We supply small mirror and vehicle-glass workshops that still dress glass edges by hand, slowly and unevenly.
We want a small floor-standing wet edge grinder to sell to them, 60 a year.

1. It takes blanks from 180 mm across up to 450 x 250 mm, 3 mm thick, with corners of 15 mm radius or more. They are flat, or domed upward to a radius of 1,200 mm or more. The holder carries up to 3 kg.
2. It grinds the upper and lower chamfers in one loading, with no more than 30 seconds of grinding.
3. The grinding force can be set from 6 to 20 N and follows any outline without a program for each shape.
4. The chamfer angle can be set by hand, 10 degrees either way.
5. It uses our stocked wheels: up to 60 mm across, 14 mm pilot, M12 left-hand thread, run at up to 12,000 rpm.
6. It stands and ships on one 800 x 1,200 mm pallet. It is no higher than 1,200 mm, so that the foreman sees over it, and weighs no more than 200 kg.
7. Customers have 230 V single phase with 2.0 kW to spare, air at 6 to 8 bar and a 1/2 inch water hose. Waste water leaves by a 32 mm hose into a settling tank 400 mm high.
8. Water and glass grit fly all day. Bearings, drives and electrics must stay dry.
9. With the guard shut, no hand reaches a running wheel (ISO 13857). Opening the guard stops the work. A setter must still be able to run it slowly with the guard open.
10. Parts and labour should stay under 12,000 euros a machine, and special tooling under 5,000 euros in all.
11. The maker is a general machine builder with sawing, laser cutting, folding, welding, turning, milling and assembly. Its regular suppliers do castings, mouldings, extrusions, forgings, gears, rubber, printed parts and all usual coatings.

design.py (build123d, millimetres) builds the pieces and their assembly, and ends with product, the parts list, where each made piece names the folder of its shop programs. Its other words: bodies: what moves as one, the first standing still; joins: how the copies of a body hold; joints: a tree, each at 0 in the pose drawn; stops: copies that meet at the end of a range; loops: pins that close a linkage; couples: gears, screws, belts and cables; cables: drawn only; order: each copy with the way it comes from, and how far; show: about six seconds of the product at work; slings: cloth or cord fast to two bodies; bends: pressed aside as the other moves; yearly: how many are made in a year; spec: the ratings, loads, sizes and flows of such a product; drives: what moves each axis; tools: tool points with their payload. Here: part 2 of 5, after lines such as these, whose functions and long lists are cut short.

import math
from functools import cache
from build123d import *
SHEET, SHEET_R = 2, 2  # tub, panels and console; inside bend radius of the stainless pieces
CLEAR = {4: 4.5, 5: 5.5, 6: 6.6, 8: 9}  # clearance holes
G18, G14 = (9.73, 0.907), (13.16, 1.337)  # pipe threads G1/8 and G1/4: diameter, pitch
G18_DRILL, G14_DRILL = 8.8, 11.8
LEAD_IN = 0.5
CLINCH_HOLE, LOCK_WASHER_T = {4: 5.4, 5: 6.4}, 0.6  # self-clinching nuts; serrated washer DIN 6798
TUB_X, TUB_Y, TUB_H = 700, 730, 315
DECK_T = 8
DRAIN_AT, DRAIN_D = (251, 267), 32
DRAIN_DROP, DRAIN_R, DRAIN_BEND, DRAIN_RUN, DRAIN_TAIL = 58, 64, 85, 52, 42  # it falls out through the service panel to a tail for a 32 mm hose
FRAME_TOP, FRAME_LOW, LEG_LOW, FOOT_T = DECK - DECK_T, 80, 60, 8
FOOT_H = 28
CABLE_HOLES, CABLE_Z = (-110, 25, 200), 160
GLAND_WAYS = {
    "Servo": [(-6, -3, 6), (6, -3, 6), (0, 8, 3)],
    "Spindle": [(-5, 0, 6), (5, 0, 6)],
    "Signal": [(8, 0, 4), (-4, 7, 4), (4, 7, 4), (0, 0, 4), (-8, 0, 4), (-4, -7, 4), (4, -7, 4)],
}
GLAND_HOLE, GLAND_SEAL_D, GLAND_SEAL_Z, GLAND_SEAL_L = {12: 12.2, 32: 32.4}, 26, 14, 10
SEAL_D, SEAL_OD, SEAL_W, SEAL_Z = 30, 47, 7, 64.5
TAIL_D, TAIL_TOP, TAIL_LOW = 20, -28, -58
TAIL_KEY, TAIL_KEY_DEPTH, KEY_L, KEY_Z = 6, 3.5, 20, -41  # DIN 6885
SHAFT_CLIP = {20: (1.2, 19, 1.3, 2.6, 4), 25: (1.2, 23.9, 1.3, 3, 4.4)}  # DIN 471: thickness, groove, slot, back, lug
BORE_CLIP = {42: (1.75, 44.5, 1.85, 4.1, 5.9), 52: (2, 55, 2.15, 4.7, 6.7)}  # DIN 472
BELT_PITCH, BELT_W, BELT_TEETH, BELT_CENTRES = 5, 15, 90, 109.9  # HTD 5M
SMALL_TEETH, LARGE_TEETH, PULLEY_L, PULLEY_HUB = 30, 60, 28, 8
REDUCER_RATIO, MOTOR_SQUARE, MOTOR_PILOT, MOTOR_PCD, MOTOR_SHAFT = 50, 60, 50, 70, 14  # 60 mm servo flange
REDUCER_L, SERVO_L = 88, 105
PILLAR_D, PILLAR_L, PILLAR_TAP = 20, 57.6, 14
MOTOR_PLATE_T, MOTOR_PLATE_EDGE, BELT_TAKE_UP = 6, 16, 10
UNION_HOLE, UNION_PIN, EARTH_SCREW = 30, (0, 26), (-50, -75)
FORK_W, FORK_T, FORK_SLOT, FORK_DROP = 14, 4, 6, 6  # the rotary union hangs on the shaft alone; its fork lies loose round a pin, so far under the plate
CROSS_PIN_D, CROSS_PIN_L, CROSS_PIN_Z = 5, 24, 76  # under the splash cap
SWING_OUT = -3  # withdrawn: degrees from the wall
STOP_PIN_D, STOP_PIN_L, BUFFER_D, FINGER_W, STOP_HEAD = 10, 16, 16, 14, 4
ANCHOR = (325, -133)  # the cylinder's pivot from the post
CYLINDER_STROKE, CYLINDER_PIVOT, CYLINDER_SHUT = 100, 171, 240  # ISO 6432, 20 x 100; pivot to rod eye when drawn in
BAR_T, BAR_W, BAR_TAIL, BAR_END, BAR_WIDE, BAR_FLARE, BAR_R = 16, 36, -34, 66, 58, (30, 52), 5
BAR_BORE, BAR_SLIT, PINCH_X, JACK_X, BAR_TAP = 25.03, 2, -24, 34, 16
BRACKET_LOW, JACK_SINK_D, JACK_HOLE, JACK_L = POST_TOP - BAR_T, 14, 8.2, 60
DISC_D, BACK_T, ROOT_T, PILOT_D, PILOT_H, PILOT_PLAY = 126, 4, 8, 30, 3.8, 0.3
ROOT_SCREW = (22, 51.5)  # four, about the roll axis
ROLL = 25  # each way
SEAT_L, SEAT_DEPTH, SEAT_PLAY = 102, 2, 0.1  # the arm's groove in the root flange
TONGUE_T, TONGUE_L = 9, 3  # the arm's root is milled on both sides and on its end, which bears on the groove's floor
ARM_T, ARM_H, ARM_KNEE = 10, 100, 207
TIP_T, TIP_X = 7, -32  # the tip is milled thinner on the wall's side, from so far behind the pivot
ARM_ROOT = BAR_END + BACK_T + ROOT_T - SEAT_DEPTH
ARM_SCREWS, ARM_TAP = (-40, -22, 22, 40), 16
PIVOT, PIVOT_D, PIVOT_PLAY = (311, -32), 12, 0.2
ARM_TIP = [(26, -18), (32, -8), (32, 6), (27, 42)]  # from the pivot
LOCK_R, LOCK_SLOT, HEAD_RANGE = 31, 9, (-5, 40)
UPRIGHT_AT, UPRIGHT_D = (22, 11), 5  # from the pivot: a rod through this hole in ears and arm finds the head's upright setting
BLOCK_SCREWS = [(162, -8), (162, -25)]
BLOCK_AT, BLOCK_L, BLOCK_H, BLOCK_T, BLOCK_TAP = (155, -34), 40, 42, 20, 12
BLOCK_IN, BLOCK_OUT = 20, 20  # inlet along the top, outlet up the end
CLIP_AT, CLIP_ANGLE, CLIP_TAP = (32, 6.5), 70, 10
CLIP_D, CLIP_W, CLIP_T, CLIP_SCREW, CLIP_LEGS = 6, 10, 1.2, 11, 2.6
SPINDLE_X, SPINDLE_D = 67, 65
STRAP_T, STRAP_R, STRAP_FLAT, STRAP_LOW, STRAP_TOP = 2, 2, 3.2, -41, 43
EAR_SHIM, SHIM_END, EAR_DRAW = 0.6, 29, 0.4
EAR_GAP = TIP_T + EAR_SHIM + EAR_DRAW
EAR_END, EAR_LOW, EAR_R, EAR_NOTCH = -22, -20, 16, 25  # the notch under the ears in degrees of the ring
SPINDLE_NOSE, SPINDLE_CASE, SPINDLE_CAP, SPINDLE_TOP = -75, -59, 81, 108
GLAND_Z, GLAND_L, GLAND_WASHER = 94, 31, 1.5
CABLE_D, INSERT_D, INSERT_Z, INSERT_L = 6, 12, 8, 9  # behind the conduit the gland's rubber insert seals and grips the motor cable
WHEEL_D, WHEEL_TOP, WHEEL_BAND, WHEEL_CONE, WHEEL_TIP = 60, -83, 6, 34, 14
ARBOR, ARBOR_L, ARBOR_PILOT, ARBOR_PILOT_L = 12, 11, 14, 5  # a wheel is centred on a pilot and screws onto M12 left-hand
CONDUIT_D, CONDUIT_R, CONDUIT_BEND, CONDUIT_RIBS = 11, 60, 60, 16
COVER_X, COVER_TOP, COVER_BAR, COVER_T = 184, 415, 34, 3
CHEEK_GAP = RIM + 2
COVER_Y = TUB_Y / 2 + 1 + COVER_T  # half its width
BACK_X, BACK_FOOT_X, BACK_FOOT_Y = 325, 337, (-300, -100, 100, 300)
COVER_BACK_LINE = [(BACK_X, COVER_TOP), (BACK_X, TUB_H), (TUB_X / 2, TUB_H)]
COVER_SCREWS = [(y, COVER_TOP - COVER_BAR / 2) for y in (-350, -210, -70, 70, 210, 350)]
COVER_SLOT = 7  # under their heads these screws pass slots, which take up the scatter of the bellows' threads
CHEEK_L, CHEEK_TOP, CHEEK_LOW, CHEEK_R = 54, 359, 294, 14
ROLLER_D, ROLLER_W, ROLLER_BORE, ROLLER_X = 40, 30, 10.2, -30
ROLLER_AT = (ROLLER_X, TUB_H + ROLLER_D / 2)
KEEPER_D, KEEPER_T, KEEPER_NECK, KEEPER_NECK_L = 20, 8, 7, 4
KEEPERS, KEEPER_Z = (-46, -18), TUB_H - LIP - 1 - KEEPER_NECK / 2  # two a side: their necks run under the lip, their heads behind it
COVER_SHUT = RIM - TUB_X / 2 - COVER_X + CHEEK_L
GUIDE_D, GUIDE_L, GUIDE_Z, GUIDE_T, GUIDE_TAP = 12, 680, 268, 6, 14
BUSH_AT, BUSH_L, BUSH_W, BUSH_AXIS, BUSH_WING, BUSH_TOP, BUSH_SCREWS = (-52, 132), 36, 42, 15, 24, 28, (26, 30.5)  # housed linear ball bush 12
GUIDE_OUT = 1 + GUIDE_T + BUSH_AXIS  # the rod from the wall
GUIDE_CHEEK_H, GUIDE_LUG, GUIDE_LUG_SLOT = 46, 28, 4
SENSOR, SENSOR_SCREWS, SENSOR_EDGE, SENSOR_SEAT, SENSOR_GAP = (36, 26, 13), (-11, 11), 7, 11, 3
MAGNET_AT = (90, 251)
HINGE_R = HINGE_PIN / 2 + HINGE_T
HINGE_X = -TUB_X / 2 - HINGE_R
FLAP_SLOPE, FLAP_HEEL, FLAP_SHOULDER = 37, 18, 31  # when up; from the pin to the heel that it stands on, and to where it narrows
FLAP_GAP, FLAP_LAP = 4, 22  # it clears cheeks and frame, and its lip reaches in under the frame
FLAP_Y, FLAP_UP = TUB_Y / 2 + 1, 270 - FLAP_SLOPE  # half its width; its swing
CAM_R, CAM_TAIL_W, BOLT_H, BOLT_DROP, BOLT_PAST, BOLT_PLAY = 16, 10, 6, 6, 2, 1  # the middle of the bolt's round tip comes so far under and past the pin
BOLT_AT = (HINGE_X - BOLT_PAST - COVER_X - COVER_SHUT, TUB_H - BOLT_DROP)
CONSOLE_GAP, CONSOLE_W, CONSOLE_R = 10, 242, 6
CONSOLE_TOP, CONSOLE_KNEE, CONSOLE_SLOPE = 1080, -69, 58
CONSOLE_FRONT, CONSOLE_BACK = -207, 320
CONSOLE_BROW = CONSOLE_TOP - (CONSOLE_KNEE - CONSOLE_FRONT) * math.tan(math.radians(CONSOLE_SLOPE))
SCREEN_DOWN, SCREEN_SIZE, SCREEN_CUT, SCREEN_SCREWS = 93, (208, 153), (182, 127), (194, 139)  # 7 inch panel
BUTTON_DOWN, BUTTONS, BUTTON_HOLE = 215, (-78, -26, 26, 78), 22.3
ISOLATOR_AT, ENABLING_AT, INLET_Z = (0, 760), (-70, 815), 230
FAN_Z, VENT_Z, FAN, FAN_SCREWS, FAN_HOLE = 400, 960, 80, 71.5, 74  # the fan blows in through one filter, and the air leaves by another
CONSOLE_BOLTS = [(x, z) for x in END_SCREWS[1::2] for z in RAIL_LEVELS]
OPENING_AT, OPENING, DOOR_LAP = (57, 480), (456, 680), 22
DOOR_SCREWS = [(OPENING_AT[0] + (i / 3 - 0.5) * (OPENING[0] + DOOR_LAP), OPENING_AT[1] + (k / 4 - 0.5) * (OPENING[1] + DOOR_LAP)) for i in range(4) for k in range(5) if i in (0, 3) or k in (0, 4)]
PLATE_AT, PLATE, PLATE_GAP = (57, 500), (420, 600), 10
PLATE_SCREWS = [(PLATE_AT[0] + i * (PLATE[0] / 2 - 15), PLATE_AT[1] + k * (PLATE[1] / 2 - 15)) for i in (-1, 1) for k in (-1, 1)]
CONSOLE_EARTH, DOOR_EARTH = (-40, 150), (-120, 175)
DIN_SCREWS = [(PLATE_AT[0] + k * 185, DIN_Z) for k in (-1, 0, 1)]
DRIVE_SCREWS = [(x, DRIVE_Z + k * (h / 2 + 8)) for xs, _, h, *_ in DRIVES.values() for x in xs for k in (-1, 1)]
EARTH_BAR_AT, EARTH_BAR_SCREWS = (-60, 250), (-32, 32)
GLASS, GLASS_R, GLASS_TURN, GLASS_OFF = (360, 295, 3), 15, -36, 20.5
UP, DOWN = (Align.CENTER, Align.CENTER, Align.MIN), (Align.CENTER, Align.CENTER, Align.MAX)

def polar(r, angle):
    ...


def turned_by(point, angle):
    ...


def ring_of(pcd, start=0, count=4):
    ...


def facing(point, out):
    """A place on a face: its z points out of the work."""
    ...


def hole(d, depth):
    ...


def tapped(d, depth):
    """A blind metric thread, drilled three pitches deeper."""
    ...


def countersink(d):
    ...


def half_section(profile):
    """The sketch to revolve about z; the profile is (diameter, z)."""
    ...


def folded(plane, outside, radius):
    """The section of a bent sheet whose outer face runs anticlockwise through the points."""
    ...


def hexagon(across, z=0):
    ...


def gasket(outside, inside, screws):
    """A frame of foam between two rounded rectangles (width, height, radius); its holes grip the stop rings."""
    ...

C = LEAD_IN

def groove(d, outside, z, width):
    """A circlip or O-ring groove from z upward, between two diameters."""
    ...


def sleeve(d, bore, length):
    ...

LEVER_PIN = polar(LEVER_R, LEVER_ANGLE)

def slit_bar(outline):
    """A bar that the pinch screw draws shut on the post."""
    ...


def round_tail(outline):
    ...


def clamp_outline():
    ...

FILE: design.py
@cache
def bracket_outline():
    with BuildSketch() as outline:
        with Locations((BAR_TAIL, 0)):
            Rectangle(JACK_X + JACK_SINK_D - BAR_TAIL, BAR_W, align=(Align.MIN, Align.CENTER))
        round_tail(outline)
        fillet(outline.vertices().group_by(Axis.X)[-1], JACK_SINK_D)
    return outline.sketch


@cache
def make_clamp_bar():
    with BuildPart() as bar:
        add(slit_bar(clamp_outline()))
        with Locations((JACK_X, 0, BAR_T)):
            hole(8, BAR_T)  # M8 for the jack screw
        with Locations(*[facing((BAR_END, s * ROOT_SCREW[0], BAR_T / 2), (1, 0, 0)) for s in (-1, 1)]):
            tapped(6, BAR_TAP)
    return bar.part


@cache
def make_jack_bracket():
    with BuildPart() as bracket:
        add(slit_bar(bracket_outline()))
        with Locations((JACK_X, 0, BAR_T)):
            hole(JACK_SINK_D, BAR_T / 2)
            hole(JACK_HOLE, BAR_T)
        with Locations(facing((0, BAR_W / 2, BAR_T / 2), (0, 1, 0))):
            hole(6, BAR_W / 2)  # set screw on the post's flat
    return bracket.part


ROOT_SCREWS = [(i * ROOT_SCREW[0], k * ROOT_SCREW[1]) for k in (-1, 1) for i in (-1, 1)]
SLOT_R = math.hypot(*ROOT_SCREW)
SLOT_HALF = math.degrees(math.atan2(*ROOT_SCREW)) + ROLL - math.degrees((CLEAR[6] - 6) / 2 / SLOT_R)
ROOT_BACK = [(PILOT_D - 2 * C, -PILOT_H), (PILOT_D, C - PILOT_H), (PILOT_D, 0), (DISC_D - 2 * C, 0), (DISC_D, C), (DISC_D, ROOT_T - C), (DISC_D - 2 * C, ROOT_T)]


@cache
def make_back_disc():
    with BuildPart() as disc:
        with BuildSketch():
            Circle(DISC_D / 2)
            Circle((PILOT_D + PILOT_PLAY) / 2, mode=Mode.SUBTRACT)
            with Locations(*ROOT_SCREWS):
                Circle(6.4 / 2, mode=Mode.SUBTRACT)
        extrude(amount=BACK_T)
    return disc.part


@cache
def make_root_flange():
    """It turns on its pilot; the four screws lock it through the arc slots."""
    with BuildPart() as flange:
        revolve(half_section([(0, -PILOT_H)] + ROOT_BACK + [(0, ROOT_T)]), Axis.Z)
        with BuildSketch():
            for middle in (90, 270):
                SlotArc(CenterArc((0, 0), SLOT_R, middle - SLOT_HALF, 2 * SLOT_HALF, mode=Mode.PRIVATE), CLEAR[6])
        extrude(amount=ROOT_T, mode=Mode.SUBTRACT)
        with BuildSketch(Plane.XY.offset(ROOT_T)):
            SlotCenterToCenter(SEAT_L, TONGUE_T + SEAT_PLAY, rotation=90)
        extrude(amount=-SEAT_DEPTH, mode=Mode.SUBTRACT)
        with Locations(*[facing((0, y, 0), (0, 0, -1)) for y in ARM_SCREWS]):
            hole(CLEAR[5], ROOT_T)
            countersink(5)
    return flange.part


LOCK_SPARE = math.degrees((LOCK_SLOT - 8) / 2 / LOCK_R)  # the slot's ends stop the lock screw
LOCK_ARC = (90 - HEAD_RANGE[1] + LOCK_SPARE, HEAD_RANGE[1] - HEAD_RANGE[0] - 2 * LOCK_SPARE)


@cache
def make_arm():
    with BuildPart() as arm:
        with BuildSketch() as flat:
            Polygon((ARM_ROOT, -ARM_H / 2), *[(PIVOT[0] + x, PIVOT[1] + y) for x, y in ARM_TIP], (ARM_KNEE, ARM_H / 2), (ARM_ROOT, ARM_H / 2), align=None)
            fillet(flat.vertices().filter_by_position(Axis.X, PIVOT[0], 2 * PIVOT[0]), 8)
            fillet(flat.vertices().filter_by_position(Axis.X, ARM_KNEE, ARM_KNEE), 30)
            SlotArc(CenterArc(PIVOT, LOCK_R, *LOCK_ARC, mode=Mode.PRIVATE), LOCK_SLOT, mode=Mode.SUBTRACT)
            with Locations(PIVOT):
                Circle((PIVOT_D + PIVOT_PLAY) / 2, mode=Mode.SUBTRACT)
                with Locations(UPRIGHT_AT):
                    Circle(UPRIGHT_D / 2, mode=Mode.SUBTRACT)
            with Locations(*BLOCK_SCREWS):
                Circle(CLEAR[4] / 2, mode=Mode.SUBTRACT)
        extrude(amount=ARM_T)
        with Locations((PIVOT[0] + TIP_X, 0)):
            Box(ARM_H, ARM_H + 20, ARM_T - TIP_T, align=(Align.MIN, Align.CENTER, Align.MIN), mode=Mode.SUBTRACT)
        with Locations((ARM_ROOT, 0, 0), (ARM_ROOT, 0, ARM_T)):
            Box(2 * TONGUE_L, ARM_H, ARM_T - TONGUE_T, mode=Mode.SUBTRACT)
        with Locations(*[facing((ARM_ROOT, y, ARM_T / 2), (-1, 0, 0)) for y in ARM_SCREWS]):
            tapped(5, ARM_TAP)
    return arm.part


BLOCK_HOLES = [(x - BLOCK_AT[0], y - BLOCK_AT[1]) for x, y in BLOCK_SCREWS]
BLOCK_IN_DEPTH, BLOCK_OUT_DEPTH, PORT_TAP = BLOCK_H - BLOCK_OUT + 3, BLOCK_L - BLOCK_IN + 3, 10


@cache
def make_water_block():
    with BuildPart() as block:
        Box(BLOCK_L, BLOCK_H, BLOCK_T, align=Align.MIN)
        with Locations(*[(x, y, BLOCK_T) for x, y in BLOCK_HOLES]):
            tapped(4, BLOCK_TAP)
        with Locations(facing((*CLIP_AT, 0), (0, 0, -1))):
            tapped(4, CLIP_TAP)
        with Locations(facing((BLOCK_IN, BLOCK_H, BLOCK_T / 2), (0, 1, 0))):
            hole(G18[0], PORT_TAP)
            hole(G18_DRILL, BLOCK_IN_DEPTH)
        with Locations(facing((BLOCK_L, BLOCK_OUT, BLOCK_T / 2), (1, 0, 0))):
            hole(G14[0], PORT_TAP)
            hole(G14_DRILL, BLOCK_OUT_DEPTH)
            with Locations((0, 0, -BLOCK_OUT_DEPTH)):
                Cone(0, G14_DRILL / 2, 0.3 * G14_DRILL, align=DOWN, mode=Mode.SUBTRACT)  # the drill's point
    return block.part


# The ring ends at this angle from the arm; a short flat and a bend lead into each ear.
STRAP_REACH = SPINDLE_D / 2 + STRAP_T + STRAP_R
STRAP_OPEN = math.degrees(math.atan2(STRAP_FLAT, STRAP_REACH) + math.asin((EAR_GAP / 2 + STRAP_T + STRAP_R) / math.hypot(STRAP_FLAT, STRAP_REACH)))
EAR_ROOT = SPINDLE_X + turned_by((-STRAP_REACH, -STRAP_FLAT), -STRAP_OPEN)[0]
EAR_HOLES = [((0, 0), PIVOT_D + 0.5), ((0, LOCK_R), 8.5), (UPRIGHT_AT, UPRIGHT_D)]


def strap_face(out):
    """The strap's surface that lies so far out from the spindle."""
    r = SPINDLE_D / 2 + out
    ring, flat = [(SPINDLE_X + x, y) for x, y in (turned_by((-r, along), -STRAP_OPEN) for along in (0, -STRAP_FLAT))]
    with BuildSketch() as sketch:
        with BuildLine():
            Line((EAR_END, 0), (EAR_END, EAR_GAP / 2 + out))
            ear = Line((EAR_END, EAR_GAP / 2 + out), (EAR_ROOT, EAR_GAP / 2 + out))
            TangentArc(ear @ 1, flat, tangent=(1, 0))
            Line(flat, ring)
            CenterArc((SPINDLE_X, 0), r, 0, 180 - STRAP_OPEN)
            mirror(about=Plane.XZ)
        make_face()
    return sketch.sketch


@cache
def make_spindle_strap():
    """As it sits before it is tightened: the two bolts draw the ears onto arm and shim, and so the ring onto the spindle."""
    with BuildPart() as strap:
        extrude(Pos(0, 0, STRAP_LOW) * (strap_face(STRAP_T) - strap_face(0)), amount=STRAP_TOP - STRAP_LOW, dir=(0, 0, 1))
        x, y = polar(2 * SPINDLE_X, EAR_NOTCH)
        with BuildSketch(Plane.XY.offset(STRAP_LOW)):
            Polygon((SPINDLE_X, 0), (SPINDLE_X - x, y), (SPINDLE_X - x, -y), align=None)
        extrude(amount=EAR_LOW - STRAP_LOW, mode=Mode.SUBTRACT)
        fillet(strap.edges().filter_by(Axis.Y).group_by(Axis.X)[0], EAR_R)
        for (x, z), d in EAR_HOLES:
            with Locations(facing((x, ARM_T, z), (0, 1, 0))):
                hole(d, 2 * ARM_T)
    return strap.part


@cache
def make_ear_shim():
    """It has the ear's outline, and ends short of the bend."""
    with BuildPart() as shim:
        with BuildSketch() as flat:
            with Locations((EAR_END, EAR_LOW)):
                Rectangle(SHIM_END - EAR_END, STRAP_TOP - EAR_LOW, align=Align.MIN)
            fillet(flat.vertices().group_by(Axis.X)[0], EAR_R)
            fillet(flat.vertices().group_by(Axis.X)[-1], 2)
            for at, d in EAR_HOLES:
                with Locations(at):
                    Circle(d / 2, mode=Mode.SUBTRACT)
        extrude(amount=EAR_SHIM)
    return shim.part


# ---------------------------------------------------------------- cover
@cache
def make_cover_frame():
    """Its x is the machine's y, its y the height over the deck."""
    low, inner = TUB_H + 1, COVER_Y - CHEEK_GAP - 2 * COVER_T
    with BuildPart() as frame:
        with BuildSketch() as flat:
            half = [(inner, COVER_TOP - COVER_BAR), (inner, low), (COVER_Y, low), (COVER_Y, COVER_TOP)]
            Polygon(*half, *[(-x, y) for x, y in half[::-1]], align=None)
            fillet(flat.vertices().filter_by_position(Axis.Y, low + 1, COVER_TOP), 3)
            with Locations(*COVER_SCREWS):
                SlotOverall(COVER_SLOT, CLEAR[5], mode=Mode.SUBTRACT)
        extrude(amount=COVER_T)
    return frame.part


def cheek(low, top, axle_d, keepers=()):
    with BuildPart() as plate:
        with BuildSketch() as flat:
            with Locations((0, low)):
                Rectangle(CHEEK_L, top - low, align=(Align.MAX, Align.MIN))
            corners = flat.vertices().group_by(Axis.X)[0].sort_by(Axis.Y)
            fillet(corners[1], CHEEK_R)
            fillet(flat.vertices().group_by(Axis.Y)[0].sort_by(Axis.X)[0], 3)
            with Locations(ROLLER_AT):
                Circle(axle_d / 2, mode=Mode.SUBTRACT)
            for x in keepers:
                with Locations((x, KEEPER_Z)):
                    Circle(CLEAR[4] / 2, mode=Mode.SUBTRACT)
        extrude(amount=COVER_T)
    return plate.part


@cache
def make_inner_cheek():
    """It rises to the frame's bar, so that no finger gets in beside the raised flap."""
    return cheek(CHEEK_LOW, COVER_TOP - COVER_BAR, CLEAR[6], KEEPERS)


@cache
def make_outer_cheek():
    return cheek(KEEPER_Z, CHEEK_TOP, 6)


KEEPER_L = KEEPER_NECK_L + KEEPER_T
KEEPER_FRONT = [(KEEPER_NECK - C, 0), (KEEPER_NECK, C / 2), (KEEPER_NECK, KEEPER_NECK_L), (KEEPER_D - 2 * C, KEEPER_NECK_L), (KEEPER_D, KEEPER_NECK_L + C)]
KEEPER_BACK = [(KEEPER_D - 2 * C, KEEPER_L), (KEEPER_D, KEEPER_L - C)]


@cache
def make_keeper():
    """Its neck stands on the inner cheek."""
    with BuildPart() as keeper:
        revolve(half_section([(0, 0)] + KEEPER_FRONT + KEEPER_BACK[::-1] + [(0, KEEPER_L)]), Axis.Z)
        with Locations((0, 0, KEEPER_L)):
            hole(4, KEEPER_L)
    return keeper.part


BUSH_HOLES = [(x + i * BUSH_SCREWS[0] / 2, GUIDE_Z + k * BUSH_SCREWS[1] / 2) for x in BUSH_AT for i in (-1, 1) for k in (-1, 1)]
MAGNET_HOLES = [(MAGNET_AT[0] + x, MAGNET_AT[1]) for x in SENSOR_SCREWS]


@cache
def make_guide_cheek():
    """The far side's outer cheek; under the rim it runs on to both ball bushes, and its bolt points at the flap's cam."""
    front, back, low, high = BUSH_AT[0] - BUSH_L / 2, BUSH_AT[1] + BUSH_L / 2, GUIDE_Z - GUIDE_CHEEK_H / 2, GUIDE_Z + GUIDE_CHEEK_H / 2
    with BuildPart() as plate:
        with BuildSketch() as flat:
            Polygon((front, low), (back, low), (back, high), (CHEEK_L, high), (0, TUB_H - 4), (0, CHEEK_TOP), (-CHEEK_L, CHEEK_TOP), (-CHEEK_L, KEEPER_Z), (front, high), align=None)
            fillet(flat.vertices().filter_by_position(Axis.Y, low, TUB_H), 3)
            fillet(flat.vertices().group_by(Axis.Y)[-1].sort_by(Axis.X)[0], CHEEK_R)
            SlotCenterPoint((-CHEEK_L, BOLT_AT[1]), BOLT_AT, BOLT_H)
            fillet(flat.vertices().sort_by_distance((-CHEEK_L, BOLT_AT[1]))[:2], 3)
            with Locations(ROLLER_AT):
                Circle(6 / 2, mode=Mode.SUBTRACT)
            with Locations(*BUSH_HOLES, *MAGNET_HOLES):
                Circle(4 / 2, mode=Mode.SUBTRACT)
        extrude(amount=GUIDE_T)
    return plate.part


@cache
def make_guide_lug():
    """Its x runs out from the wall; the slot lets the rod be set level with the rim."""
    with BuildPart() as lug:
        with BuildSketch() as flat:
            Rectangle(GUIDE_OUT + GUIDE_D, GUIDE_LUG, align=(Align.MIN, Align.CENTER))
            fillet(flat.vertices().group_by(Axis.X)[-1], 8)
            with Locations((GUIDE_OUT, 0)):
                SlotCenterToCenter(GUIDE_LUG_SLOT, CLEAR[6], rotation=90, mode=Mode.SUBTRACT)
        extrude(amount=GUIDE_T)
    return lug.part


@cache
def make_switch_pad():
    with BuildPart() as pad:
        with BuildSketch():
            RectangleRounded(SENSOR[0] + 4, 2 * SENSOR_EDGE + 4, 2)
            with Locations(*[(x, 0) for x in SENSOR_SCREWS]):
                Circle(4 / 2, mode=Mode.SUBTRACT)
        extrude(amount=GUIDE_T)
    return pad.part


ROLLER_OUTSIDE = [(ROLLER_D - 2, 0), (ROLLER_D, 1), (ROLLER_D, ROLLER_W - 1), (ROLLER_D - 2, ROLLER_W)]


@cache
def make_roller():
    with BuildPart() as roller:
        revolve(half_section([(ROLLER_BORE, 0)] + ROLLER_OUTSIDE + [(ROLLER_BORE, ROLLER_W)]), Axis.Z)
    return roller.part


@cache
def make_cover_back():
    with BuildPart() as back:
        extrude(folded(Plane.XZ, COVER_BACK_LINE, SHEET_R), amount=TUB_Y / 2, both=True)
        with BuildSketch(Plane.YZ.offset(BACK_X)):
            with Locations(*COVER_SCREWS):
                SlotOverall(COVER_SLOT, CLEAR[5])
        extrude(amount=SHEET, mode=Mode.SUBTRACT)
        with Locations(*[(BACK_FOOT_X, y, TUB_H + SHEET) for y in BACK_FOOT_Y]):
            hole(CLEAR[5], SHEET)
    return back.part


# Flap and cam are drawn swung up, about the hinge's pin.
def on_flap(along, under=HINGE_R):
    """A point so far up the slope from the pin, and so far under it: by default on the flap's outer face."""
    return turned_by((along, -under), FLAP_SLOPE)


FLAP_RISE, FLAP_TAN = COVER_TOP - COVER_BAR - FLAP_GAP - TUB_H, math.tan(math.radians(FLAP_SLOPE))
FLAP_KNEE = FLAP_RISE / math.sin(math.radians(FLAP_SLOPE)) + HINGE_R / FLAP_TAN
FLAP_LINE = [(COVER_X + COVER_SHUT + FLAP_LAP - HINGE_X, FLAP_RISE), on_flap(FLAP_KNEE), on_flap(FLAP_HEEL), on_flap(FLAP_HEEL, FLAP_HEEL * FLAP_TAN)]


@cache
def make_front_flap():
    """Over the rim it is as wide as the tub; above, it goes in between the cover's cheeks."""
    with BuildPart() as flap:
        extrude(folded(Plane.XZ, FLAP_LINE, SHEET_R), amount=FLAP_Y, both=True)
        with BuildSketch(Plane.XY.rotated((0, -FLAP_SLOPE, 0))):
            with Locations(*[(FLAP_SHOULDER, s * FLAP_Y) for s in (-1, 1)]):
                RectangleRounded(2 * FLAP_KNEE, 2 * (CHEEK_GAP + COVER_T + FLAP_GAP), 3, align=(Align.MIN, Align.CENTER))
        extrude(amount=FLAP_RISE, both=True, mode=Mode.SUBTRACT)
        fillet(flap.edges().filter_by(Axis.Z).group_by(Axis.X)[-1], 5)
        fillet(flap.edges().group_by(Axis.Y)[0].sort_by(SortBy.LENGTH)[:2], 2)  # the near end's corners
    return flap.part


@cache
def make_flap_cam():
    """Its y is the height; its tail is welded to the flap's far end."""
    with BuildPart() as cam:
        with BuildSketch() as flat:
            Circle(CAM_R)
            SlotCenterPoint(on_flap(CAM_R), on_flap(FLAP_SHOULDER - CAM_TAIL_W / 2), CAM_TAIL_W)
            SlotCenterPoint((CAM_R, -BOLT_DROP), (-BOLT_PAST, -BOLT_DROP), BOLT_H + 2 * BOLT_PLAY, mode=Mode.SUBTRACT)
            fillet(flat.vertices().sort_by_distance((CAM_R, -CAM_R))[:2], 1)
        extrude(amount=GUIDE_T)
    return cam.part


# ---------------------------------------------------------------- console
# Hood and back have the machine's x and z, and y = 0 in their middle.
SLOPE = Plane(origin=(CONSOLE_KNEE, 0, CONSOLE_TOP), x_dir=(0, -1, 0), z_dir=(-polar(1, CONSOLE_SLOPE)[1], 0, polar(1, CONSOLE_SLOPE)[0]))
FRONT_FACE = Plane(origin=(CONSOLE_FRONT, 0, 0), x_dir=(0, -1, 0), z_dir=(-1, 0, 0))
BACK_FACE = Plane(origin=(CONSOLE_BACK, 0, 0), x_dir=(0, 1, 0), z_dir=(1, 0, 0))
HOOD_LINE = [(CONSOLE_BACK, CONSOLE_TOP), (CONSOLE_KNEE, CONSOLE_TOP), (CONSOLE_FRONT, CONSOLE_BROW), (CONSOLE_FRONT, FRAME_LOW)]
BACK_LINE = [(CONSOLE_FRONT + SHEET, FRAME_LOW), (CONSOLE_BACK, FRAME_LOW), (CONSOLE_BACK, CONSOLE_TOP - SHEET)]


@cache
def slope_openings():
    with BuildSketch() as openings:
        with Locations((0, -SCREEN_DOWN)):
            RectangleRounded(*SCREEN_CUT, 2)
            with GridLocations(*SCREEN_SCREWS, 2, 2):
                Circle(CLEAR[4] / 2)
        with Locations(*[(x, -BUTTON_DOWN) for x in BUTTONS]):
            Circle(BUTTON_HOLE / 2)
    return openings.sketch


@cache
def back_openings():
    with BuildSketch() as openings:
        with Locations((0, INLET_Z)):
            Circle(GLAND_HOLE[32] / 2)
        for z, screw_hole in ((FAN_Z, CLEAR[4]), (VENT_Z, CLINCH_HOLE[4])):
            with Locations((0, z)):
                Circle(FAN_HOLE / 2)
                with GridLocations(FAN_SCREWS, FAN_SCREWS, 2, 2):
                    Circle(screw_hole / 2)
    return openings.sketch


@cache
def make_console_hood():
    with BuildPart() as hood:
        extrude(folded(Plane.XZ, HOOD_LINE, CONSOLE_R), amount=CONSOLE_W / 2, both=True)
        extrude(SLOPE * slope_openings(), amount=-SHEET, mode=Mode.SUBTRACT)
        with Locations(*[FRONT_FACE.location * Pos(at) for at in (ISOLATOR_AT, ENABLING_AT)]):
            hole(BUTTON_HOLE, SHEET)
    return hood.part


@cache
def make_console_back():
    with BuildPart() as back:
        extrude(folded(Plane.XZ, BACK_LINE, CONSOLE_R), amount=CONSOLE_W / 2, both=True)
        extrude(BACK_FACE * back_openings(), amount=-SHEET, mode=Mode.SUBTRACT)
    return back.part


def console_outline():
    """The sides lie inside hood and back, flush with their edges."""
    with BuildSketch() as outline:
        Polygon(*HOOD_LINE, BACK_LINE[1], align=None)
        offset(amount=-SHEET, kind=Kind.INTERSECTION)
        corners = outline.vertices()
        fillet([corners.sort_by_distance(p)[0] for p in (*HOOD_LINE[1:3], BACK_LINE[1])], CONSOLE_R)
    return outline.sketch

@cache
def make_console_inner_side():
    with BuildPart() as side:
        with BuildSketch():
            add(console_outline())
            with Locations(*CONSOLE_BOLTS):
                Circle(CLEAR[6] / 2, mode=Mode.SUBTRACT)
            with Locations(*[(x, CABLE_Z) for x in CABLE_HOLES]):
                Circle(GLAND_HOLE[32] / 2, mode=Mode.SUBTRACT)
            with Locations(*PLATE_SCREWS):
                Circle(CLINCH_HOLE[5] / 2, mode=Mode.SUBTRACT)
            with Locations(CONSOLE_EARTH):
                Circle(5 / 2, mode=Mode.SUBTRACT)  # for the earth stud
        extrude(amount=SHEET)
    return side.part


@cache
def make_console_outer_side():
    with BuildPart() as side:
        with BuildSketch():
            add(console_outline())
            with Locations(OPENING_AT):
                RectangleRounded(*OPENING, 10, mode=Mode.SUBTRACT)
            with Locations(*DOOR_SCREWS):
                Circle(CLINCH_HOLE[5] / 2, mode=Mode.SUBTRACT)
        extrude(amount=SHEET)
    return side.part


DOOR = (OPENING[0] + 2 * DOOR_LAP, OPENING[1] + 2 * DOOR_LAP, 8)


@cache
def make_door_gasket():
    return gasket(DOOR, (*OPENING, 10), [(x - OPENING_AT[0], z - OPENING_AT[1]) for x, z in DOOR_SCREWS])


@cache
def make_console_door():
    with BuildPart() as door:
        with BuildSketch():
            with Locations(OPENING_AT):
                RectangleRounded(*DOOR)
            with Locations(*DOOR_SCREWS):
                Circle(CLEAR[5] / 2, mode=Mode.SUBTRACT)
            with Locations(DOOR_EARTH):
                Circle(5 / 2, mode=Mode.SUBTRACT)  # for the earth stud
        extrude(amount=SHEET)
    return door.part


PLATE_NUTS = DIN_SCREWS + DRIVE_SCREWS + [(EARTH_BAR_AT[0] + x, EARTH_BAR_AT[1]) for x in EARTH_BAR_SCREWS]


@cache
def make_mounting_plate():
    with BuildPart() as plate:
        with BuildSketch():
            with Locations(PLATE_AT):
                RectangleRounded(*PLATE, 5)
            with Locations(*PLATE_SCREWS):
                Circle(CLEAR[5] / 2, mode=Mode.SUBTRACT)
            with Locations(*PLATE_NUTS):
                Circle(CLINCH_HOLE[4] / 2, mode=Mode.SUBTRACT)
        extrude(amount=SHEET)
    return plate.part


# ---------------------------------------------------------------- standard parts
def shank(d, length):
    tip = min(0.12 * d, 0.6)
    revolve(half_section([(0, 0), (d, 0), (d, tip - length), (d - 2 * tip, -length), (0, -length)]), Axis.Z)


@cache
def make_cap_screw(d, length, vent=0):
    head, key = {4: (7, 3), 5: (8.5, 4), 6: (10, 5), 8: (13, 6)}[d]
    with BuildPart() as screw:
        Cylinder(head / 2, d, align=UP)
        chamfer(screw.edges().group_by(Axis.Z)[-1], d / 10)
        shank(d, length)
        extrude(hexagon(key, d), amount=-0.55 * d, mode=Mode.SUBTRACT)
        if vent:
            Cylinder(vent / 2, 4 * length, mode=Mode.SUBTRACT)
    return screw.part


@cache
def make_button_screw(d, length):
    head, high, key = {4: (7.6, 2.2, 2.5), 5: (9.5, 2.75, 3), 6: (10.5, 3.3, 4)}[d]
    with BuildPart() as screw:
        with BuildSketch(Plane.XZ):
            with BuildLine():
                Polyline((0.62 * key, high), (0, high), (0, 0), (head / 2, 0), (head / 2, 0.15 * high))
                RadiusArc((head / 2, 0.15 * high), (0.62 * key, high), -d)
            make_face()
        revolve(axis=Axis.Z)
        shank(d, length)
        extrude(hexagon(key, high), amount=-0.6 * high, mode=Mode.SUBTRACT)
    return screw.part


@cache
def make_countersunk_screw(d, length):
    with BuildPart() as screw:
        Cone(d / 2, 1.12 * d, 0.62 * d, align=DOWN)
        shank(d, length)
        extrude(hexagon({5: 3, 6: 4, 8: 5}[d]), amount=-0.45 * d, mode=Mode.SUBTRACT)
    return screw.part


@cache
def make_set_screw(d, length):
    with BuildPart() as screw:
        shank(d, length)
        extrude(hexagon(d / 2), amount=-0.7 * d, mode=Mode.SUBTRACT)
    return screw.part


def chamfered_hexagon(across, high):
    with BuildPart() as head:
        edge = 0.06 * across
        revolve(half_section([(0, 0), (across - 0.1, 0), (1.16 * across, edge), (1.16 * across, high - edge), (across - 0.1, high), (0, high)]), Axis.Z)
        extrude(hexagon(across), amount=high, mode=Mode.INTERSECT)
    return head.part


@cache
def make_hex_screw(d, length):
    with BuildPart() as screw:
        add(chamfered_hexagon(*{6: (10, STOP_HEAD), 12: (18, 7.5)}[d]))
        shank(d, length)
    return screw.part


@cache
def make_nut(d, across, high):
    with BuildPart() as nut:
        add(chamfered_hexagon(across, high))
        Cylinder(d / 2, high, align=UP, mode=Mode.SUBTRACT)
    return nut.part


@cache
def make_lock_nut(d, across, high, over_all):
    with BuildPart() as nut:
        add(make_nut(d, across, high))
        revolve(half_section([(d, high), (0.94 * across, high), (0.8 * across, over_all), (d, over_all)]), Axis.Z)
    return nut.part


@cache
def make_clinch_nut(d, body):
    with BuildPart() as nut:
        revolve(half_section([(d, -0.9), (CLINCH_HOLE[d], -0.9), (CLINCH_HOLE[d], 0), (body, 0), (body, 2), (d, 2)]), Axis.Z)
    return nut.part


@cache
def make_earth_stud():
    """Its head lies flush in the sheet's far face."""
    with BuildPart() as stud:
        revolve(half_section([(0, 0), (5, 0), (5, 15.4), (3.8, 16), (0, 16)]), Axis.Z)
    return stud.part


@cache
def make_sleeve(d, bore, length):
    return sleeve(d, bore, length)


@cache
def make_shoulder_screw():
    """The shoulder stands on z = 0."""
    with BuildPart() as screw:
        head = [(0, 21.5), (12, 21.5), (13, 21), (13, 16), (7.52, 16), (7.52, 14), (8, 14), (8, 0.24), (7.52, 0)]
        revolve(half_section(head + [(4.58, 0), (4.58, -2.6), (6, -2.6), (6, -10.4), (4.8, -11), (0, -11)]), Axis.Z)
        extrude(hexagon(4, 21.5), amount=-3.3, mode=Mode.SUBTRACT)
    return screw.part


@cache
def make_inner_ring(bore, outside, width, over):
    with BuildPart() as ring:
        revolve(half_section([(bore + 1.2, 0), (over, 0), (over, width), (bore + 1.2, width), (bore, width - 0.6), (bore, 0.6)]), Axis.Z)
        with Locations((0, 0, width / 2)):
            Torus((bore + outside) / 4, 0.15 * (outside - bore) + 0.02, mode=Mode.SUBTRACT)  # raceway
    return ring.part


@cache
def make_outer_ring(bore, outside, width, over):
    """With its balls and seals."""
    with BuildPart() as ring:
        revolve(half_section([(over + 0.6, 0), (outside - 1.2, 0), (outside, 0.6), (outside, width - 0.6), (outside - 1.2, width), (over + 0.6, width)]), Axis.Z)
        with Locations((0, 0, width / 2)):
            Torus((bore + outside) / 4, 0.15 * (outside - bore))  # the row of balls
    return ring.part


@cache
def make_shaft_circlip(d):
    thick, seat, _, back, lug = SHAFT_CLIP[d]
    r = seat / 2
    with BuildPart() as clip:
        with BuildSketch():
            with Locations((0, 0.2 * back)):
                Circle(r + 0.8 * back)
            with Locations((0, -0.6 * r)):
                Rectangle(12, r + lug, align=(Align.CENTER, Align.MAX))
            Circle(r + lug, mode=Mode.INTERSECT)
            Circle(r, mode=Mode.SUBTRACT)
            Rectangle(4, d, align=(Align.CENTER, Align.MAX), mode=Mode.SUBTRACT)
            with Locations(*[(x, -math.sqrt((r + lug / 2) ** 2 - x * x)) for x in (-4, 4)]):
                Circle(1, mode=Mode.SUBTRACT)
        extrude(amount=thick)
    return clip.part


@cache
def make_bore_circlip(d):
    thick, seat, _, back, lug = BORE_CLIP[d]
    r = seat / 2
    with BuildPart() as clip:
        with BuildSketch():
            Circle(r)
            with Locations((0, -0.2 * back)):
                Circle(r - 0.8 * back, mode=Mode.SUBTRACT)
            with Locations((0, -r)):
                Rectangle(17, 2 * lug + 1)
            Circle(r, mode=Mode.INTERSECT)
            Rectangle(7.4, seat, align=(Align.CENTER, Align.MAX), mode=Mode.SUBTRACT)
            with Locations(*[(x, lug - r - 1.8) for x in (-6, 6)]):
                Circle(1.25, mode=Mode.SUBTRACT)
        extrude(amount=thick)
    return clip.part


@cache
def make_key(width):
    with BuildPart() as key:
        with BuildSketch():
            SlotOverall(KEY_L, width)
        extrude(amount=width)
        chamfer(key.edges().filter_by(Plane.XY), 0.3)
    return key.part


@cache
def make_o_ring(bore, cord):
    with BuildPart() as ring:
        Torus((bore + cord) / 2, cord / 2)
    return ring.part


@cache
def make_shaft_seal():
    r, h, w = SEAL_D / 2, (SEAL_OD - SEAL_D) / 2, SEAL_W
    case = [(0.93, 0), (1, 0.1), (1, 0.9), (0.93, 1), (0.76, 1), (0.72, 0.95), (0.72, 0.28)]
    lip = [(0.3, 0.28), (0.25, 0.42), (0.4, 0.62), (0.36, 0.88), (0.3, 0.95), (0.23, 0.95), (0, 0.72), (0.205, 0.28), (0.22, 0)]
    with BuildPart() as seal:
        revolve(half_section([(2 * (r + a * h), b * w) for a, b in case] + [(2 * (r + a * w), b * w) for a, b in lip]), Axis.Z)
    return seal.part


@cache
def make_foot_stud():
    with BuildPart() as stud:
        Cylinder(12 / 2, 50, align=UP)
        extrude(hexagon(17), amount=-7)
        with Locations((0, 0, 11 - FOOT_H)):
            Sphere(8)
            Cylinder(4.6, 12, align=UP)
    return stud.part


@cache
def make_foot_base():
    with BuildPart() as base:
        revolve(half_section([(d, z - FOOT_H) for d, z in ((0, 0), (50, 0), (50, 4), (27, 11.6), (23, 14.8), (0, 14.8))]), Axis.Z)
        with Locations((0, 0, 11 - FOOT_H)):
            Sphere(8.05, mode=Mode.SUBTRACT)
    return base.part


@cache
def make_spring_pin(length):
    with BuildPart() as pin:
        Cylinder(CROSS_PIN_D / 2, length, align=DOWN)
        chamfer(pin.edges().filter_by(GeomType.CIRCLE), 0.4)
        hole(CROSS_PIN_D - 2, length)
        Box(CROSS_PIN_D, 0.6, length, align=(Align.MIN, Align.CENTER, Align.MAX), mode=Mode.SUBTRACT)
    return pin.part


@cache
def make_gland(thread, across, high, tail, bore):
    """Body and dome nut; the wall lies under z = 0."""
    with BuildPart() as gland:
        add(chamfered_hexagon(across, high / 4))
        revolve(half_section([(0, high / 4), (across - 1, high / 4), (across - 1, high - 3), (across - 5, high), (0, high)]), Axis.Z)
        shank(thread, tail)
        Cylinder(bore / 2, 4 * high, mode=Mode.SUBTRACT)
        if bore > thread / 2:
            groove(bore, GLAND_SEAL_D, GLAND_SEAL_Z, GLAND_SEAL_L)
    return gland.part


@cache
def make_gland_seal(name):
    with BuildPart() as seal:
        with BuildSketch(Plane.XY.offset(GLAND_SEAL_Z)):
            Circle(GLAND_SEAL_D / 2)
            for x, y, d in GLAND_WAYS[name]:
                with Locations((x, y)):
                    Circle(d / 2 + 0.1, mode=Mode.SUBTRACT)
        extrude(amount=GLAND_SEAL_L)
    return seal.part


@cache
def make_cable_tie():
    """Round a 6 mm tube and an 8 mm hose, which lie side by side along x."""
    with BuildPart() as tie:
        with BuildSketch():
            SlotOverall(16.4, 10.4)
            with Locations((0, 4.2)):
                Rectangle(5, 3.6, align=(Align.CENTER, Align.MIN))
            SlotOverall(14.4, 8.4, mode=Mode.SUBTRACT)
        extrude(amount=2.5 / 2, both=True)
    return tie.part


CLIP_AXIS = CLIP_D / 2 + CLIP_T


@cache
def make_cable_clip():
    """Drawn closed on z = 0; the cable runs along y."""
    with BuildPart() as clip:
        with BuildSketch(Plane.XZ):
            with Locations((0, CLIP_AXIS)):
                Circle(CLIP_AXIS)
            Rectangle(CLIP_SCREW + CLIP_W / 2, CLIP_LEGS, align=Align.MIN)
            with Locations((0, CLIP_AXIS)):
                Circle(CLIP_D / 2, mode=Mode.SUBTRACT)
            with Locations((0, CLIP_T)):
                Rectangle(2 * CLIP_SCREW, CLIP_LEGS - 2 * CLIP_T, align=Align.MIN, mode=Mode.SUBTRACT)
        extrude(amount=CLIP_W / 2, both=True)
        fillet(clip.edges().filter_by(Axis.Z).group_by(Axis.X)[-1], 4)
        with Locations((CLIP_SCREW, 0, CLIP_LEGS)):
            hole(4.4, CLIP_LEGS)
    return clip.part


@cache
def make_hose_tail():
    barbs = [(DRAIN_D + step, -z) for z in (16, 24, 32) for step in (0, 1.5)]
    with BuildPart() as tail:
        revolve(half_section([(DRAIN_D - 2 * SHEET, 0), (DRAIN_D, 0), *barbs, (DRAIN_D - 1.5, -DRAIN_TAIL), (DRAIN_D - 2 * SHEET, -DRAIN_TAIL)]), Axis.Z)
    return tail.part


@cache
def make_guide_rod():
    with BuildPart() as rod:
        Cylinder(GUIDE_D / 2, GUIDE_L)
        chamfer(rod.edges().filter_by(GeomType.CIRCLE), LEAD_IN)
        with Locations(*[facing((0, 0, s * GUIDE_L / 2), (0, 0, s)) for s in (-1, 1)]):
            tapped(6, GUIDE_TAP)
    return rod.part


@cache
def make_ball_bush():
    """Its seat lies on z = 0, and the rod runs along x."""
    half = [(BUSH_W / 2, 0), (BUSH_W / 2, BUSH_WING), (9.5, BUSH_WING), (7.5, BUSH_TOP)]
    with BuildPart() as block:
        with BuildSketch(Plane.YZ):
            Polygon(*half, *[(-y, z) for y, z in half[::-1]], align=None)
            with Locations((0, BUSH_AXIS)):
                Circle(GUIDE_D / 2 + 0.02, mode=Mode.SUBTRACT)
        extrude(amount=BUSH_L / 2, both=True)
        with Locations(*[facing((s * BUSH_L / 2, 0, BUSH_AXIS), (s, 0, 0)) for s in (-1, 1)]):
            hole(21, 3)
        with GridLocations(*BUSH_SCREWS, 2, 2):
            Cylinder(4.3 / 2, BUSH_TOP, align=UP, mode=Mode.SUBTRACT)
    return block.part


@cache
def make_sensor(lead):
    """The cover's switch, or its magnet; the origin lies between the screws, and +y faces the other."""
    with BuildPart() as case:
        with BuildSketch():
            with Locations((0, SENSOR[1] / 2 - SENSOR_EDGE)):
                RectangleRounded(*SENSOR[:2], 2)
        extrude(amount=SENSOR[2])
        with Locations(*[(x, 0, SENSOR[2]) for x in SENSOR_SCREWS]):
            hole(8, SENSOR[2] - SENSOR_SEAT)
            hole(CLEAR[4], SENSOR[2])
        if lead:
            ports([(0, SENSOR[2] / 2)], -SENSOR_EDGE, 4.4)
    return case.part


@cache
def make_glass():
    with BuildPart() as glass:
        with BuildSketch():
            RectangleRounded(*GLASS[:2], GLASS_R)
        extrude(amount=GLASS[2])
    return glass.part


# ---------------------------------------------------------------- bought drives
def pitch_radius(teeth):
    return teeth * BELT_PITCH / (2 * math.pi)


BELT_LEAN = math.asin((pitch_radius(SMALL_TEETH) - pitch_radius(LARGE_TEETH)) / BELT_CENTRES)
BELT_RUN = BELT_CENTRES * math.cos(BELT_LEAN)
# teeth: bore, key, keyway depth, hub, set screw, angle of a groove
PULLEYS = {
    SMALL_TEETH: (MOTOR_SHAFT, 5, 2.3, 33, 5, 90 - math.degrees(BELT_LEAN) + 180 / SMALL_TEETH),
    LARGE_TEETH: (TAIL_D, TAIL_KEY, 2.8, 50, 6, math.degrees(BELT_LEAN + (BELT_PITCH / 2 - BELT_RUN) / pitch_radius(LARGE_TEETH)) - 90),
}


@cache
def make_pulley(teeth):
    """Only the small one has flanges: the belt slides onto the large one from below."""
    bore, key, keyway, hub, screw, phase = PULLEYS[teeth]
    r = pitch_radius(teeth) - 0.57
    with BuildPart() as pulley:
        with BuildSketch(Plane.XY.offset(PULLEY_HUB)):
            Circle(r)
            with PolarLocations(r, teeth, phase):
                SlotOverall(4.3, 3.2, mode=Mode.SUBTRACT)
        extrude(amount=PULLEY_L - PULLEY_HUB)
        if teeth == SMALL_TEETH:
            with Locations((0, 0, PULLEY_HUB), (0, 0, PULLEY_L - 1.5)):
                Cylinder(r + 2.3, 1.5, align=UP)
        Cylinder(hub / 2, PULLEY_HUB, align=UP)
        Cylinder(bore / 2, PULLEY_L, align=UP, mode=Mode.SUBTRACT)
        Box(bore / 2 + keyway, key, PULLEY_L, align=(Align.MIN, Align.CENTER, Align.MIN), mode=Mode.SUBTRACT)
        with Locations(facing((0, hub / 2, PULLEY_HUB / 2), (0, 1, 0))):
            hole(screw, hub / 2)
    return pulley.part


def on_belt(s, h):
    """The point s along the belt, clockwise from the top of the small pulley, and h outside the pitch line."""
    r1, r2, a = pitch_radius(SMALL_TEETH), pitch_radius(LARGE_TEETH), BELT_LEAN
    wrap = r2 * (math.pi - 2 * a)
    if s < BELT_RUN:
        return (r1 + h) * math.sin(a) + s * math.cos(a), (r1 + h) * math.cos(a) - s * math.sin(a)
    if s < BELT_RUN + wrap:
        t = math.pi / 2 - a - (s - BELT_RUN) / r2
        return BELT_CENTRES + (r2 + h) * math.cos(t), (r2 + h) * math.sin(t)
    s -= BELT_RUN + wrap
    if s < BELT_RUN:
        return BELT_CENTRES + (r2 + h) * math.sin(a) - s * math.cos(a), -(r2 + h) * math.cos(a) - s * math.sin(a)
    t = a - math.pi / 2 - (s - BELT_RUN) / r1
    return (r1 + h) * math.cos(t), (r1 + h) * math.sin(t)


@cache
def make_belt():
    tooth = [(-1.6, -0.57), (-1.3, -1.7), (-0.55, -2.5), (0.55, -2.5), (1.3, -1.7), (1.6, -0.57)]
    (x1, y1), (x2, y2) = on_belt(0, 1.2), on_belt(BELT_RUN, 1.2)
    with BuildPart() as belt:
        with BuildSketch():
            with BuildLine():
                Line((x1, y1), (x2, y2))
                ThreePointArc((x2, y2), (BELT_CENTRES + pitch_radius(LARGE_TEETH) + 1.2, 0), (x2, -y2))
                Line((x2, -y2), (x1, -y1))
                ThreePointArc((x1, -y1), (-pitch_radius(SMALL_TEETH) - 1.2, 0), (x1, y1))
            make_face()
            Polygon(*[on_belt((k + 0.5) * BELT_PITCH + u, h) for k in range(BELT_TEETH) for u, h in tooth][::-1], align=None, mode=Mode.SUBTRACT)
        extrude(amount=BELT_W / 2, both=True)
    return belt.part


REDUCER_KEY_Z, HUB_SCREW = 20, (11.5, -6, -77)


@cache
def make_reducer_case():
    with BuildPart() as case:
        with BuildSketch(Plane.XY, Plane.XY.offset(20 - REDUCER_L)):
            RectangleRounded(MOTOR_SQUARE, MOTOR_SQUARE, 4)
        extrude(amount=-12)
        with BuildSketch(Plane.XY.offset(-REDUCER_L)):
            RectangleRounded(MOTOR_SQUARE, MOTOR_SQUARE, 4)
        extrude(amount=10)
        Cylinder(MOTOR_SQUARE / 2 - 1, REDUCER_L, align=DOWN)
        Cylinder(MOTOR_PILOT / 2, 4, align=UP)
        inside = [(0, 4), (MOTOR_SHAFT + 0.06, 4), (MOTOR_SHAFT + 0.06, -20), (44, -20), (44, -56), (26.06, -56), (26.06, -70), (40, -70), (40, 4 - REDUCER_L), (MOTOR_PILOT + 0.05, 4 - REDUCER_L), (MOTOR_PILOT + 0.05, -REDUCER_L), (0, -REDUCER_L)]
        revolve(half_section(inside), Axis.Z, mode=Mode.SUBTRACT)
        with Locations(facing(HUB_SCREW, (0, 1, 0))):
            hole(8, MOTOR_SQUARE)
        for x, y in ring_of(MOTOR_PCD, 45):
            with Locations((x, y, 0), facing((x, y, -REDUCER_L), (0, 0, -1))):
                hole(5, 12)
    return case.part


@cache
def make_reducer_output():
    """Shaft and planet carrier."""
    with BuildPart() as output:
        revolve(half_section([(0, 33), (MOTOR_SHAFT - 1, 33), (MOTOR_SHAFT, 32.5), (MOTOR_SHAFT, -20.1), (43, -20.1), (43, -34), (0, -34)]), Axis.Z)
        with Locations(*[(x, y, -34) for x, y in ring_of(27, 0, 3)]):
            Cylinder(8, 21.9, align=DOWN)
        with BuildSketch(Plane.YZ.offset(MOTOR_SHAFT / 2 - 3)):
            with Locations((0, REDUCER_KEY_Z)):
                SlotOverall(KEY_L, 5, rotation=90)
        extrude(amount=5, mode=Mode.SUBTRACT)
    return output.part


@cache
def make_reducer_input():
    """Sun pinion, with the hub that clamps the motor's shaft."""
    with BuildPart() as hub:
        revolve(half_section([(0, -34.1), (10, -34.1), (10, -57), (26, -57), (26, -71), (36, -71), (36, -83), (MOTOR_SHAFT, -83), (MOTOR_SHAFT, -60), (0, -60)]), Axis.Z)
        with Locations((0, 0, -83)):
            Box(18, 1.5, 20, align=(Align.MIN, Align.CENTER, Align.MIN), mode=Mode.SUBTRACT)
        with Locations(facing(HUB_SCREW, (0, -1, 0))):
            Cylinder(4, 20, align=UP, mode=Mode.SUBTRACT)
            hole(CLEAR[4], -HUB_SCREW[1])
            hole(4, 24)
    return hub.part


SERVO_PLUGS = [(-6, -45), (6, -90)]  # power, encoder: across, down


@cache
def make_servo_motor():
    with BuildPart() as motor:
        with BuildSketch():
            RectangleRounded(MOTOR_SQUARE, MOTOR_SQUARE, 4)
            with Locations(*ring_of(MOTOR_PCD, 45)):
                Circle(CLEAR[5] / 2, mode=Mode.SUBTRACT)
        extrude(amount=-7)
        with BuildSketch():
            RegularPolygon(MOTOR_SQUARE / 2 - 0.5, 8, major_radius=False, rotation=22.5)
        extrude(amount=-SERVO_L)
        Cylinder(MOTOR_PILOT / 2, 3, align=UP)
        revolve(half_section([(0, 3), (MOTOR_SHAFT + 0.06, 3), (MOTOR_SHAFT + 0.06, -15), (31, -15), (31, -70), (MOTOR_SHAFT + 0.06, -70), (MOTOR_SHAFT + 0.06, -82), (42, -82), (42, -98), (0, -98)]), Axis.Z, mode=Mode.SUBTRACT)
        with Locations(*[facing((x, -MOTOR_SQUARE / 2 - 14, z), (0, -1, 0)) for x, z in SERVO_PLUGS]):
            Box(18, 18, 16, align=DOWN)
            hole(7, 8)
    return motor.part


@cache
def make_servo_rotor():
    """Shaft, magnets and encoder disc."""
    with BuildPart() as rotor:
        revolve(half_section([(0, 27), (MOTOR_SHAFT, 27), (MOTOR_SHAFT, -15.1), (30, -15.1), (30, -69.9), (MOTOR_SHAFT, -69.9), (MOTOR_SHAFT, -88), (38, -88), (38, -90), (0, -90)]), Axis.Z)
    return rotor.part


UNION_L, UNION_LUG = 52, -DECK_T - PILLAR_L - MOTOR_PLATE_T - FORK_DROP - TAIL_LOW


@cache
def make_union_stem():
    with BuildPart() as stem:
        revolve(half_section([(4.5, 7), (G18[0], 7), (G18[0], 0), (10, 0), (10, -20), (16, -20), (16, -26), (10, -26), (10, -32), (4.5, -32)]), Axis.Z)
        extrude(hexagon(14), amount=-5)
        Cylinder(4.5 / 2, 20, mode=Mode.SUBTRACT)
    return stem.part


@cache
def make_union_body():
    with BuildPart() as body:
        with BuildSketch(Plane.XY.offset(UNION_LUG)):
            Rectangle(FORK_W, UNION_PIN[1] + FORK_SLOT, align=(Align.CENTER, Align.MIN))
            with Locations((0, UNION_PIN[1] + FORK_SLOT)):
                SlotOverall(4 * FORK_SLOT, FORK_SLOT, rotation=90, mode=Mode.SUBTRACT)
        extrude(amount=-FORK_T)
        revolve(half_section([(0, -6), (26, -6), (26, -38), (13, -38), (13, -UNION_L), (0, -UNION_L)]), Axis.Z)
        revolve(half_section([(0, -6), (10.06, -6), (10.06, -19.95), (16.06, -19.95), (16.06, -26.05), (10.06, -26.05), (10.06, -33), (4.5, -33), (4.5, -40), (6.2, -40), (6.2, -UNION_L), (0, -UNION_L)]), Axis.Z, mode=Mode.SUBTRACT)
    return body.part


CYLINDER_PORTS, REED_SCREW = (-8, 19 - CYLINDER_PIVOT), facing((16, 5.5, 0), (0, 1, 0))
PISTON = (27.1 - CYLINDER_PIVOT, -16.1 - CYLINDER_STROKE)  # its two faces, drawn in
REED_Z = sum(PISTON) / 2 + math.dist(turned_by(LEVER_PIN, SWING_OUT), ANCHOR) - CYLINDER_SHUT  # over the magnet when the arm is withdrawn


@cache
def make_cylinder():
    """The shoulder behind its nose lies on z = 0; the rear pivot runs along x and the ports face +y."""
    end = 11 - CYLINDER_PIVOT
    with BuildPart() as body:
        outside = [(8.2, 20), (22, 20), (22, 0), (27, 0), (27, -16), (21.3, -16), (21.3, end + 16), (27, end + 16), (27, end), (0, end)]
        revolve(half_section(outside + [(0, end + 16), (20, end + 16), (20, -16), (8.2, -16)]), Axis.Z)
        with BuildSketch(Plane.YZ):
            with Locations((0, -CYLINDER_PIVOT)):
                Circle(11)
                Rectangle(20, 12, align=(Align.CENTER, Align.MIN))
                Circle(4, mode=Mode.SUBTRACT)
        extrude(amount=7.9, both=True)
        with Locations(*[facing((0, 13.5, z), (0, 1, 0)) for z in CYLINDER_PORTS]):
            hole(G18[0], 6)
    return body.part


@cache
def make_piston_rod():
    low, high = PISTON
    with BuildPart() as rod:
        revolve(half_section([(0, low), (19.8, low), (19.8, high), (8, high), (8, 43.3), (6.6, 44), (0, 44)]), Axis.Z)
    return rod.part


@cache
def make_reed_switch():
    """With its band clamp."""
    with BuildPart() as switch:
        Cylinder(11.8, 8)
        with Locations((-16, 0, 0)):
            Box(11, 9, 24)
        with Locations((15, 0, 0)):
            Box(11, 11, 8)
            Box(12, 1.5, 8, mode=Mode.SUBTRACT)
        Cylinder(21.3 / 2, 24, mode=Mode.SUBTRACT)
        with Locations(REED_SCREW):
            hole(CLEAR[4], 5.5)
            hole(4, 11)
        with Locations(facing((-21.5, 0, 0), (-1, 0, 0))):
            hole(4.4, 6)
    return switch.part


@cache
def make_rod_end():
    with BuildPart() as body:
        Cylinder(11, 9, rotation=(90, 0, 0))
        with Locations((0, 0, -36)):
            Cylinder(12.5 / 2, 26.5, align=UP)
        extrude(hexagon(14, -36), amount=5)
        with Locations(facing((0, 0, -36), (0, 0, -1))):
            hole(8, 16)
        Sphere(7.97, mode=Mode.SUBTRACT)
    return body.part


@cache
def make_rod_end_ball():
    with BuildPart() as ball:
        Sphere(7.94)
        Box(16, 12, 16, mode=Mode.INTERSECT)
        Cylinder(4.02, 12, rotation=(90, 0, 0), mode=Mode.SUBTRACT)
    return ball.part


# ---------------------------------------------------------------- bought spindle; its origin is level with the head's pivot
SPINDLE_BEARINGS = (SPINDLE_CASE + 4, SPINDLE_CASE + 13, SPINDLE_CAP - 9)
CAP_BOSS, CAP_PLUGS, GLAND_PAD = 5, ring_of(52, 0, 3), 33
CASE_GRUB, CAP_GRUB = [facing((*polar(SPINDLE_D / 2, angle), z), polar(1, angle)) for angle, z in ((105, 75), (95, 93))]  # sunk grub screws


@cache
def make_spindle_case():
    with BuildPart() as case:
        revolve(half_section([(32, SPINDLE_CASE), (SPINDLE_D - 1, SPINDLE_CASE), (SPINDLE_D, SPINDLE_CASE + 0.5), (SPINDLE_D, SPINDLE_CAP), (56, SPINDLE_CAP), (56, -30), (26, -30), (26, SPINDLE_BEARINGS[1] + 9), (32, SPINDLE_BEARINGS[1] + 9)]), Axis.Z)
        with Locations(CASE_GRUB):
            hole(3, 1.5)
    return case.part


@cache
def make_spindle_nose():
    with BuildPart() as nose:
        revolve(half_section([(21, SPINDLE_NOSE), (57, SPINDLE_NOSE), (63, SPINDLE_NOSE + 4), (63, SPINDLE_CASE), (32, SPINDLE_CASE), (32, SPINDLE_BEARINGS[0]), (26, SPINDLE_BEARINGS[0]), (26, -62), (15.6, -62), (15.6, -68), (21, -68)]), Axis.Z)
    return nose.part


@cache
def make_spindle_cap():
    with BuildPart() as cap:
        top = SPINDLE_TOP + CAP_BOSS
        outside = [(56, SPINDLE_BEARINGS[2]), (56, SPINDLE_CAP), (SPINDLE_D, SPINDLE_CAP), (SPINDLE_D, SPINDLE_TOP - 2), (SPINDLE_D - 4, SPINDLE_TOP), (36, SPINDLE_TOP), (36, top - 1), (34, top), (5, top)]
        revolve(half_section(outside + [(5, 102), (40, 102), (40, 85), (26, 85), (26, SPINDLE_CAP), (32, SPINDLE_CAP), (32, SPINDLE_BEARINGS[2])]), Axis.Z)
        with Locations(facing((-GLAND_PAD, 0, GLAND_Z), (-1, 0, 0))):
            Cylinder(12.5, 8, align=DOWN)
            hole(16, 8)
            hole(WIRE_HOLE, 18)
        with Locations(*[(x, y, SPINDLE_TOP) for x, y in CAP_PLUGS]):
            hole(8, 3)
        with Locations(CAP_GRUB):
            hole(3, 1.5)
    return cap.part


@cache
def make_cap_plug():
    with BuildPart() as plug:
        Cylinder(4, 3.5, align=UP)
        chamfer(plug.edges().group_by(Axis.Z)[-1], 0.4)
    return plug.part


@cache
def make_spindle_gland():
    with BuildPart() as gland:
        ribs = [(d, z + dz) for z in range(8, GLAND_L - 6, 5) for d, dz in ((20, 0), (22, 1), (22, 3), (20, 4))]
        revolve(half_section([(7, -8), (16, -8), (16, 0), (20, 0), *ribs, (18, GLAND_L), (CONDUIT_D, GLAND_L), (CONDUIT_D, GLAND_L - 12), (7, GLAND_L - 12)]), Axis.Z)
        extrude(hexagon(21), amount=6)
        Cylinder(3.5, 20, mode=Mode.SUBTRACT)
        groove(CABLE_D, INSERT_D, INSERT_Z, INSERT_L)
    return gland.part


@cache
def make_spindle_stator():
    """Laminations and potted windings."""
    with BuildPart() as stator:
        revolve(half_section([(34, -26), (52, -26), (52, -10), (56, -10), (56, 50), (52, 50), (52, 66), (34, 66), (34, 50), (30, 50), (30, -10), (34, -10)]), Axis.Z)
    return stator.part


@cache
def make_spindle_bearing(rows):
    """7002 angular-contact bearings, single or as a matched pair."""
    with BuildPart() as bearing:
        for inner, outer in ((15.06, 20), (27, 32)):
            revolve(half_section([(inner, 0), (outer, 0), (outer, 9 * rows), (inner, 9 * rows)]), Axis.Z)
        with Locations(*[(x, y, 9 * k + 4.5) for x, y in ring_of(23.5, 0, 9) for k in range(rows)]):
            Sphere(2.4)
    return bearing.part


ARBOR_Z = WHEEL_TOP - ARBOR_PILOT_L  # where the thread begins
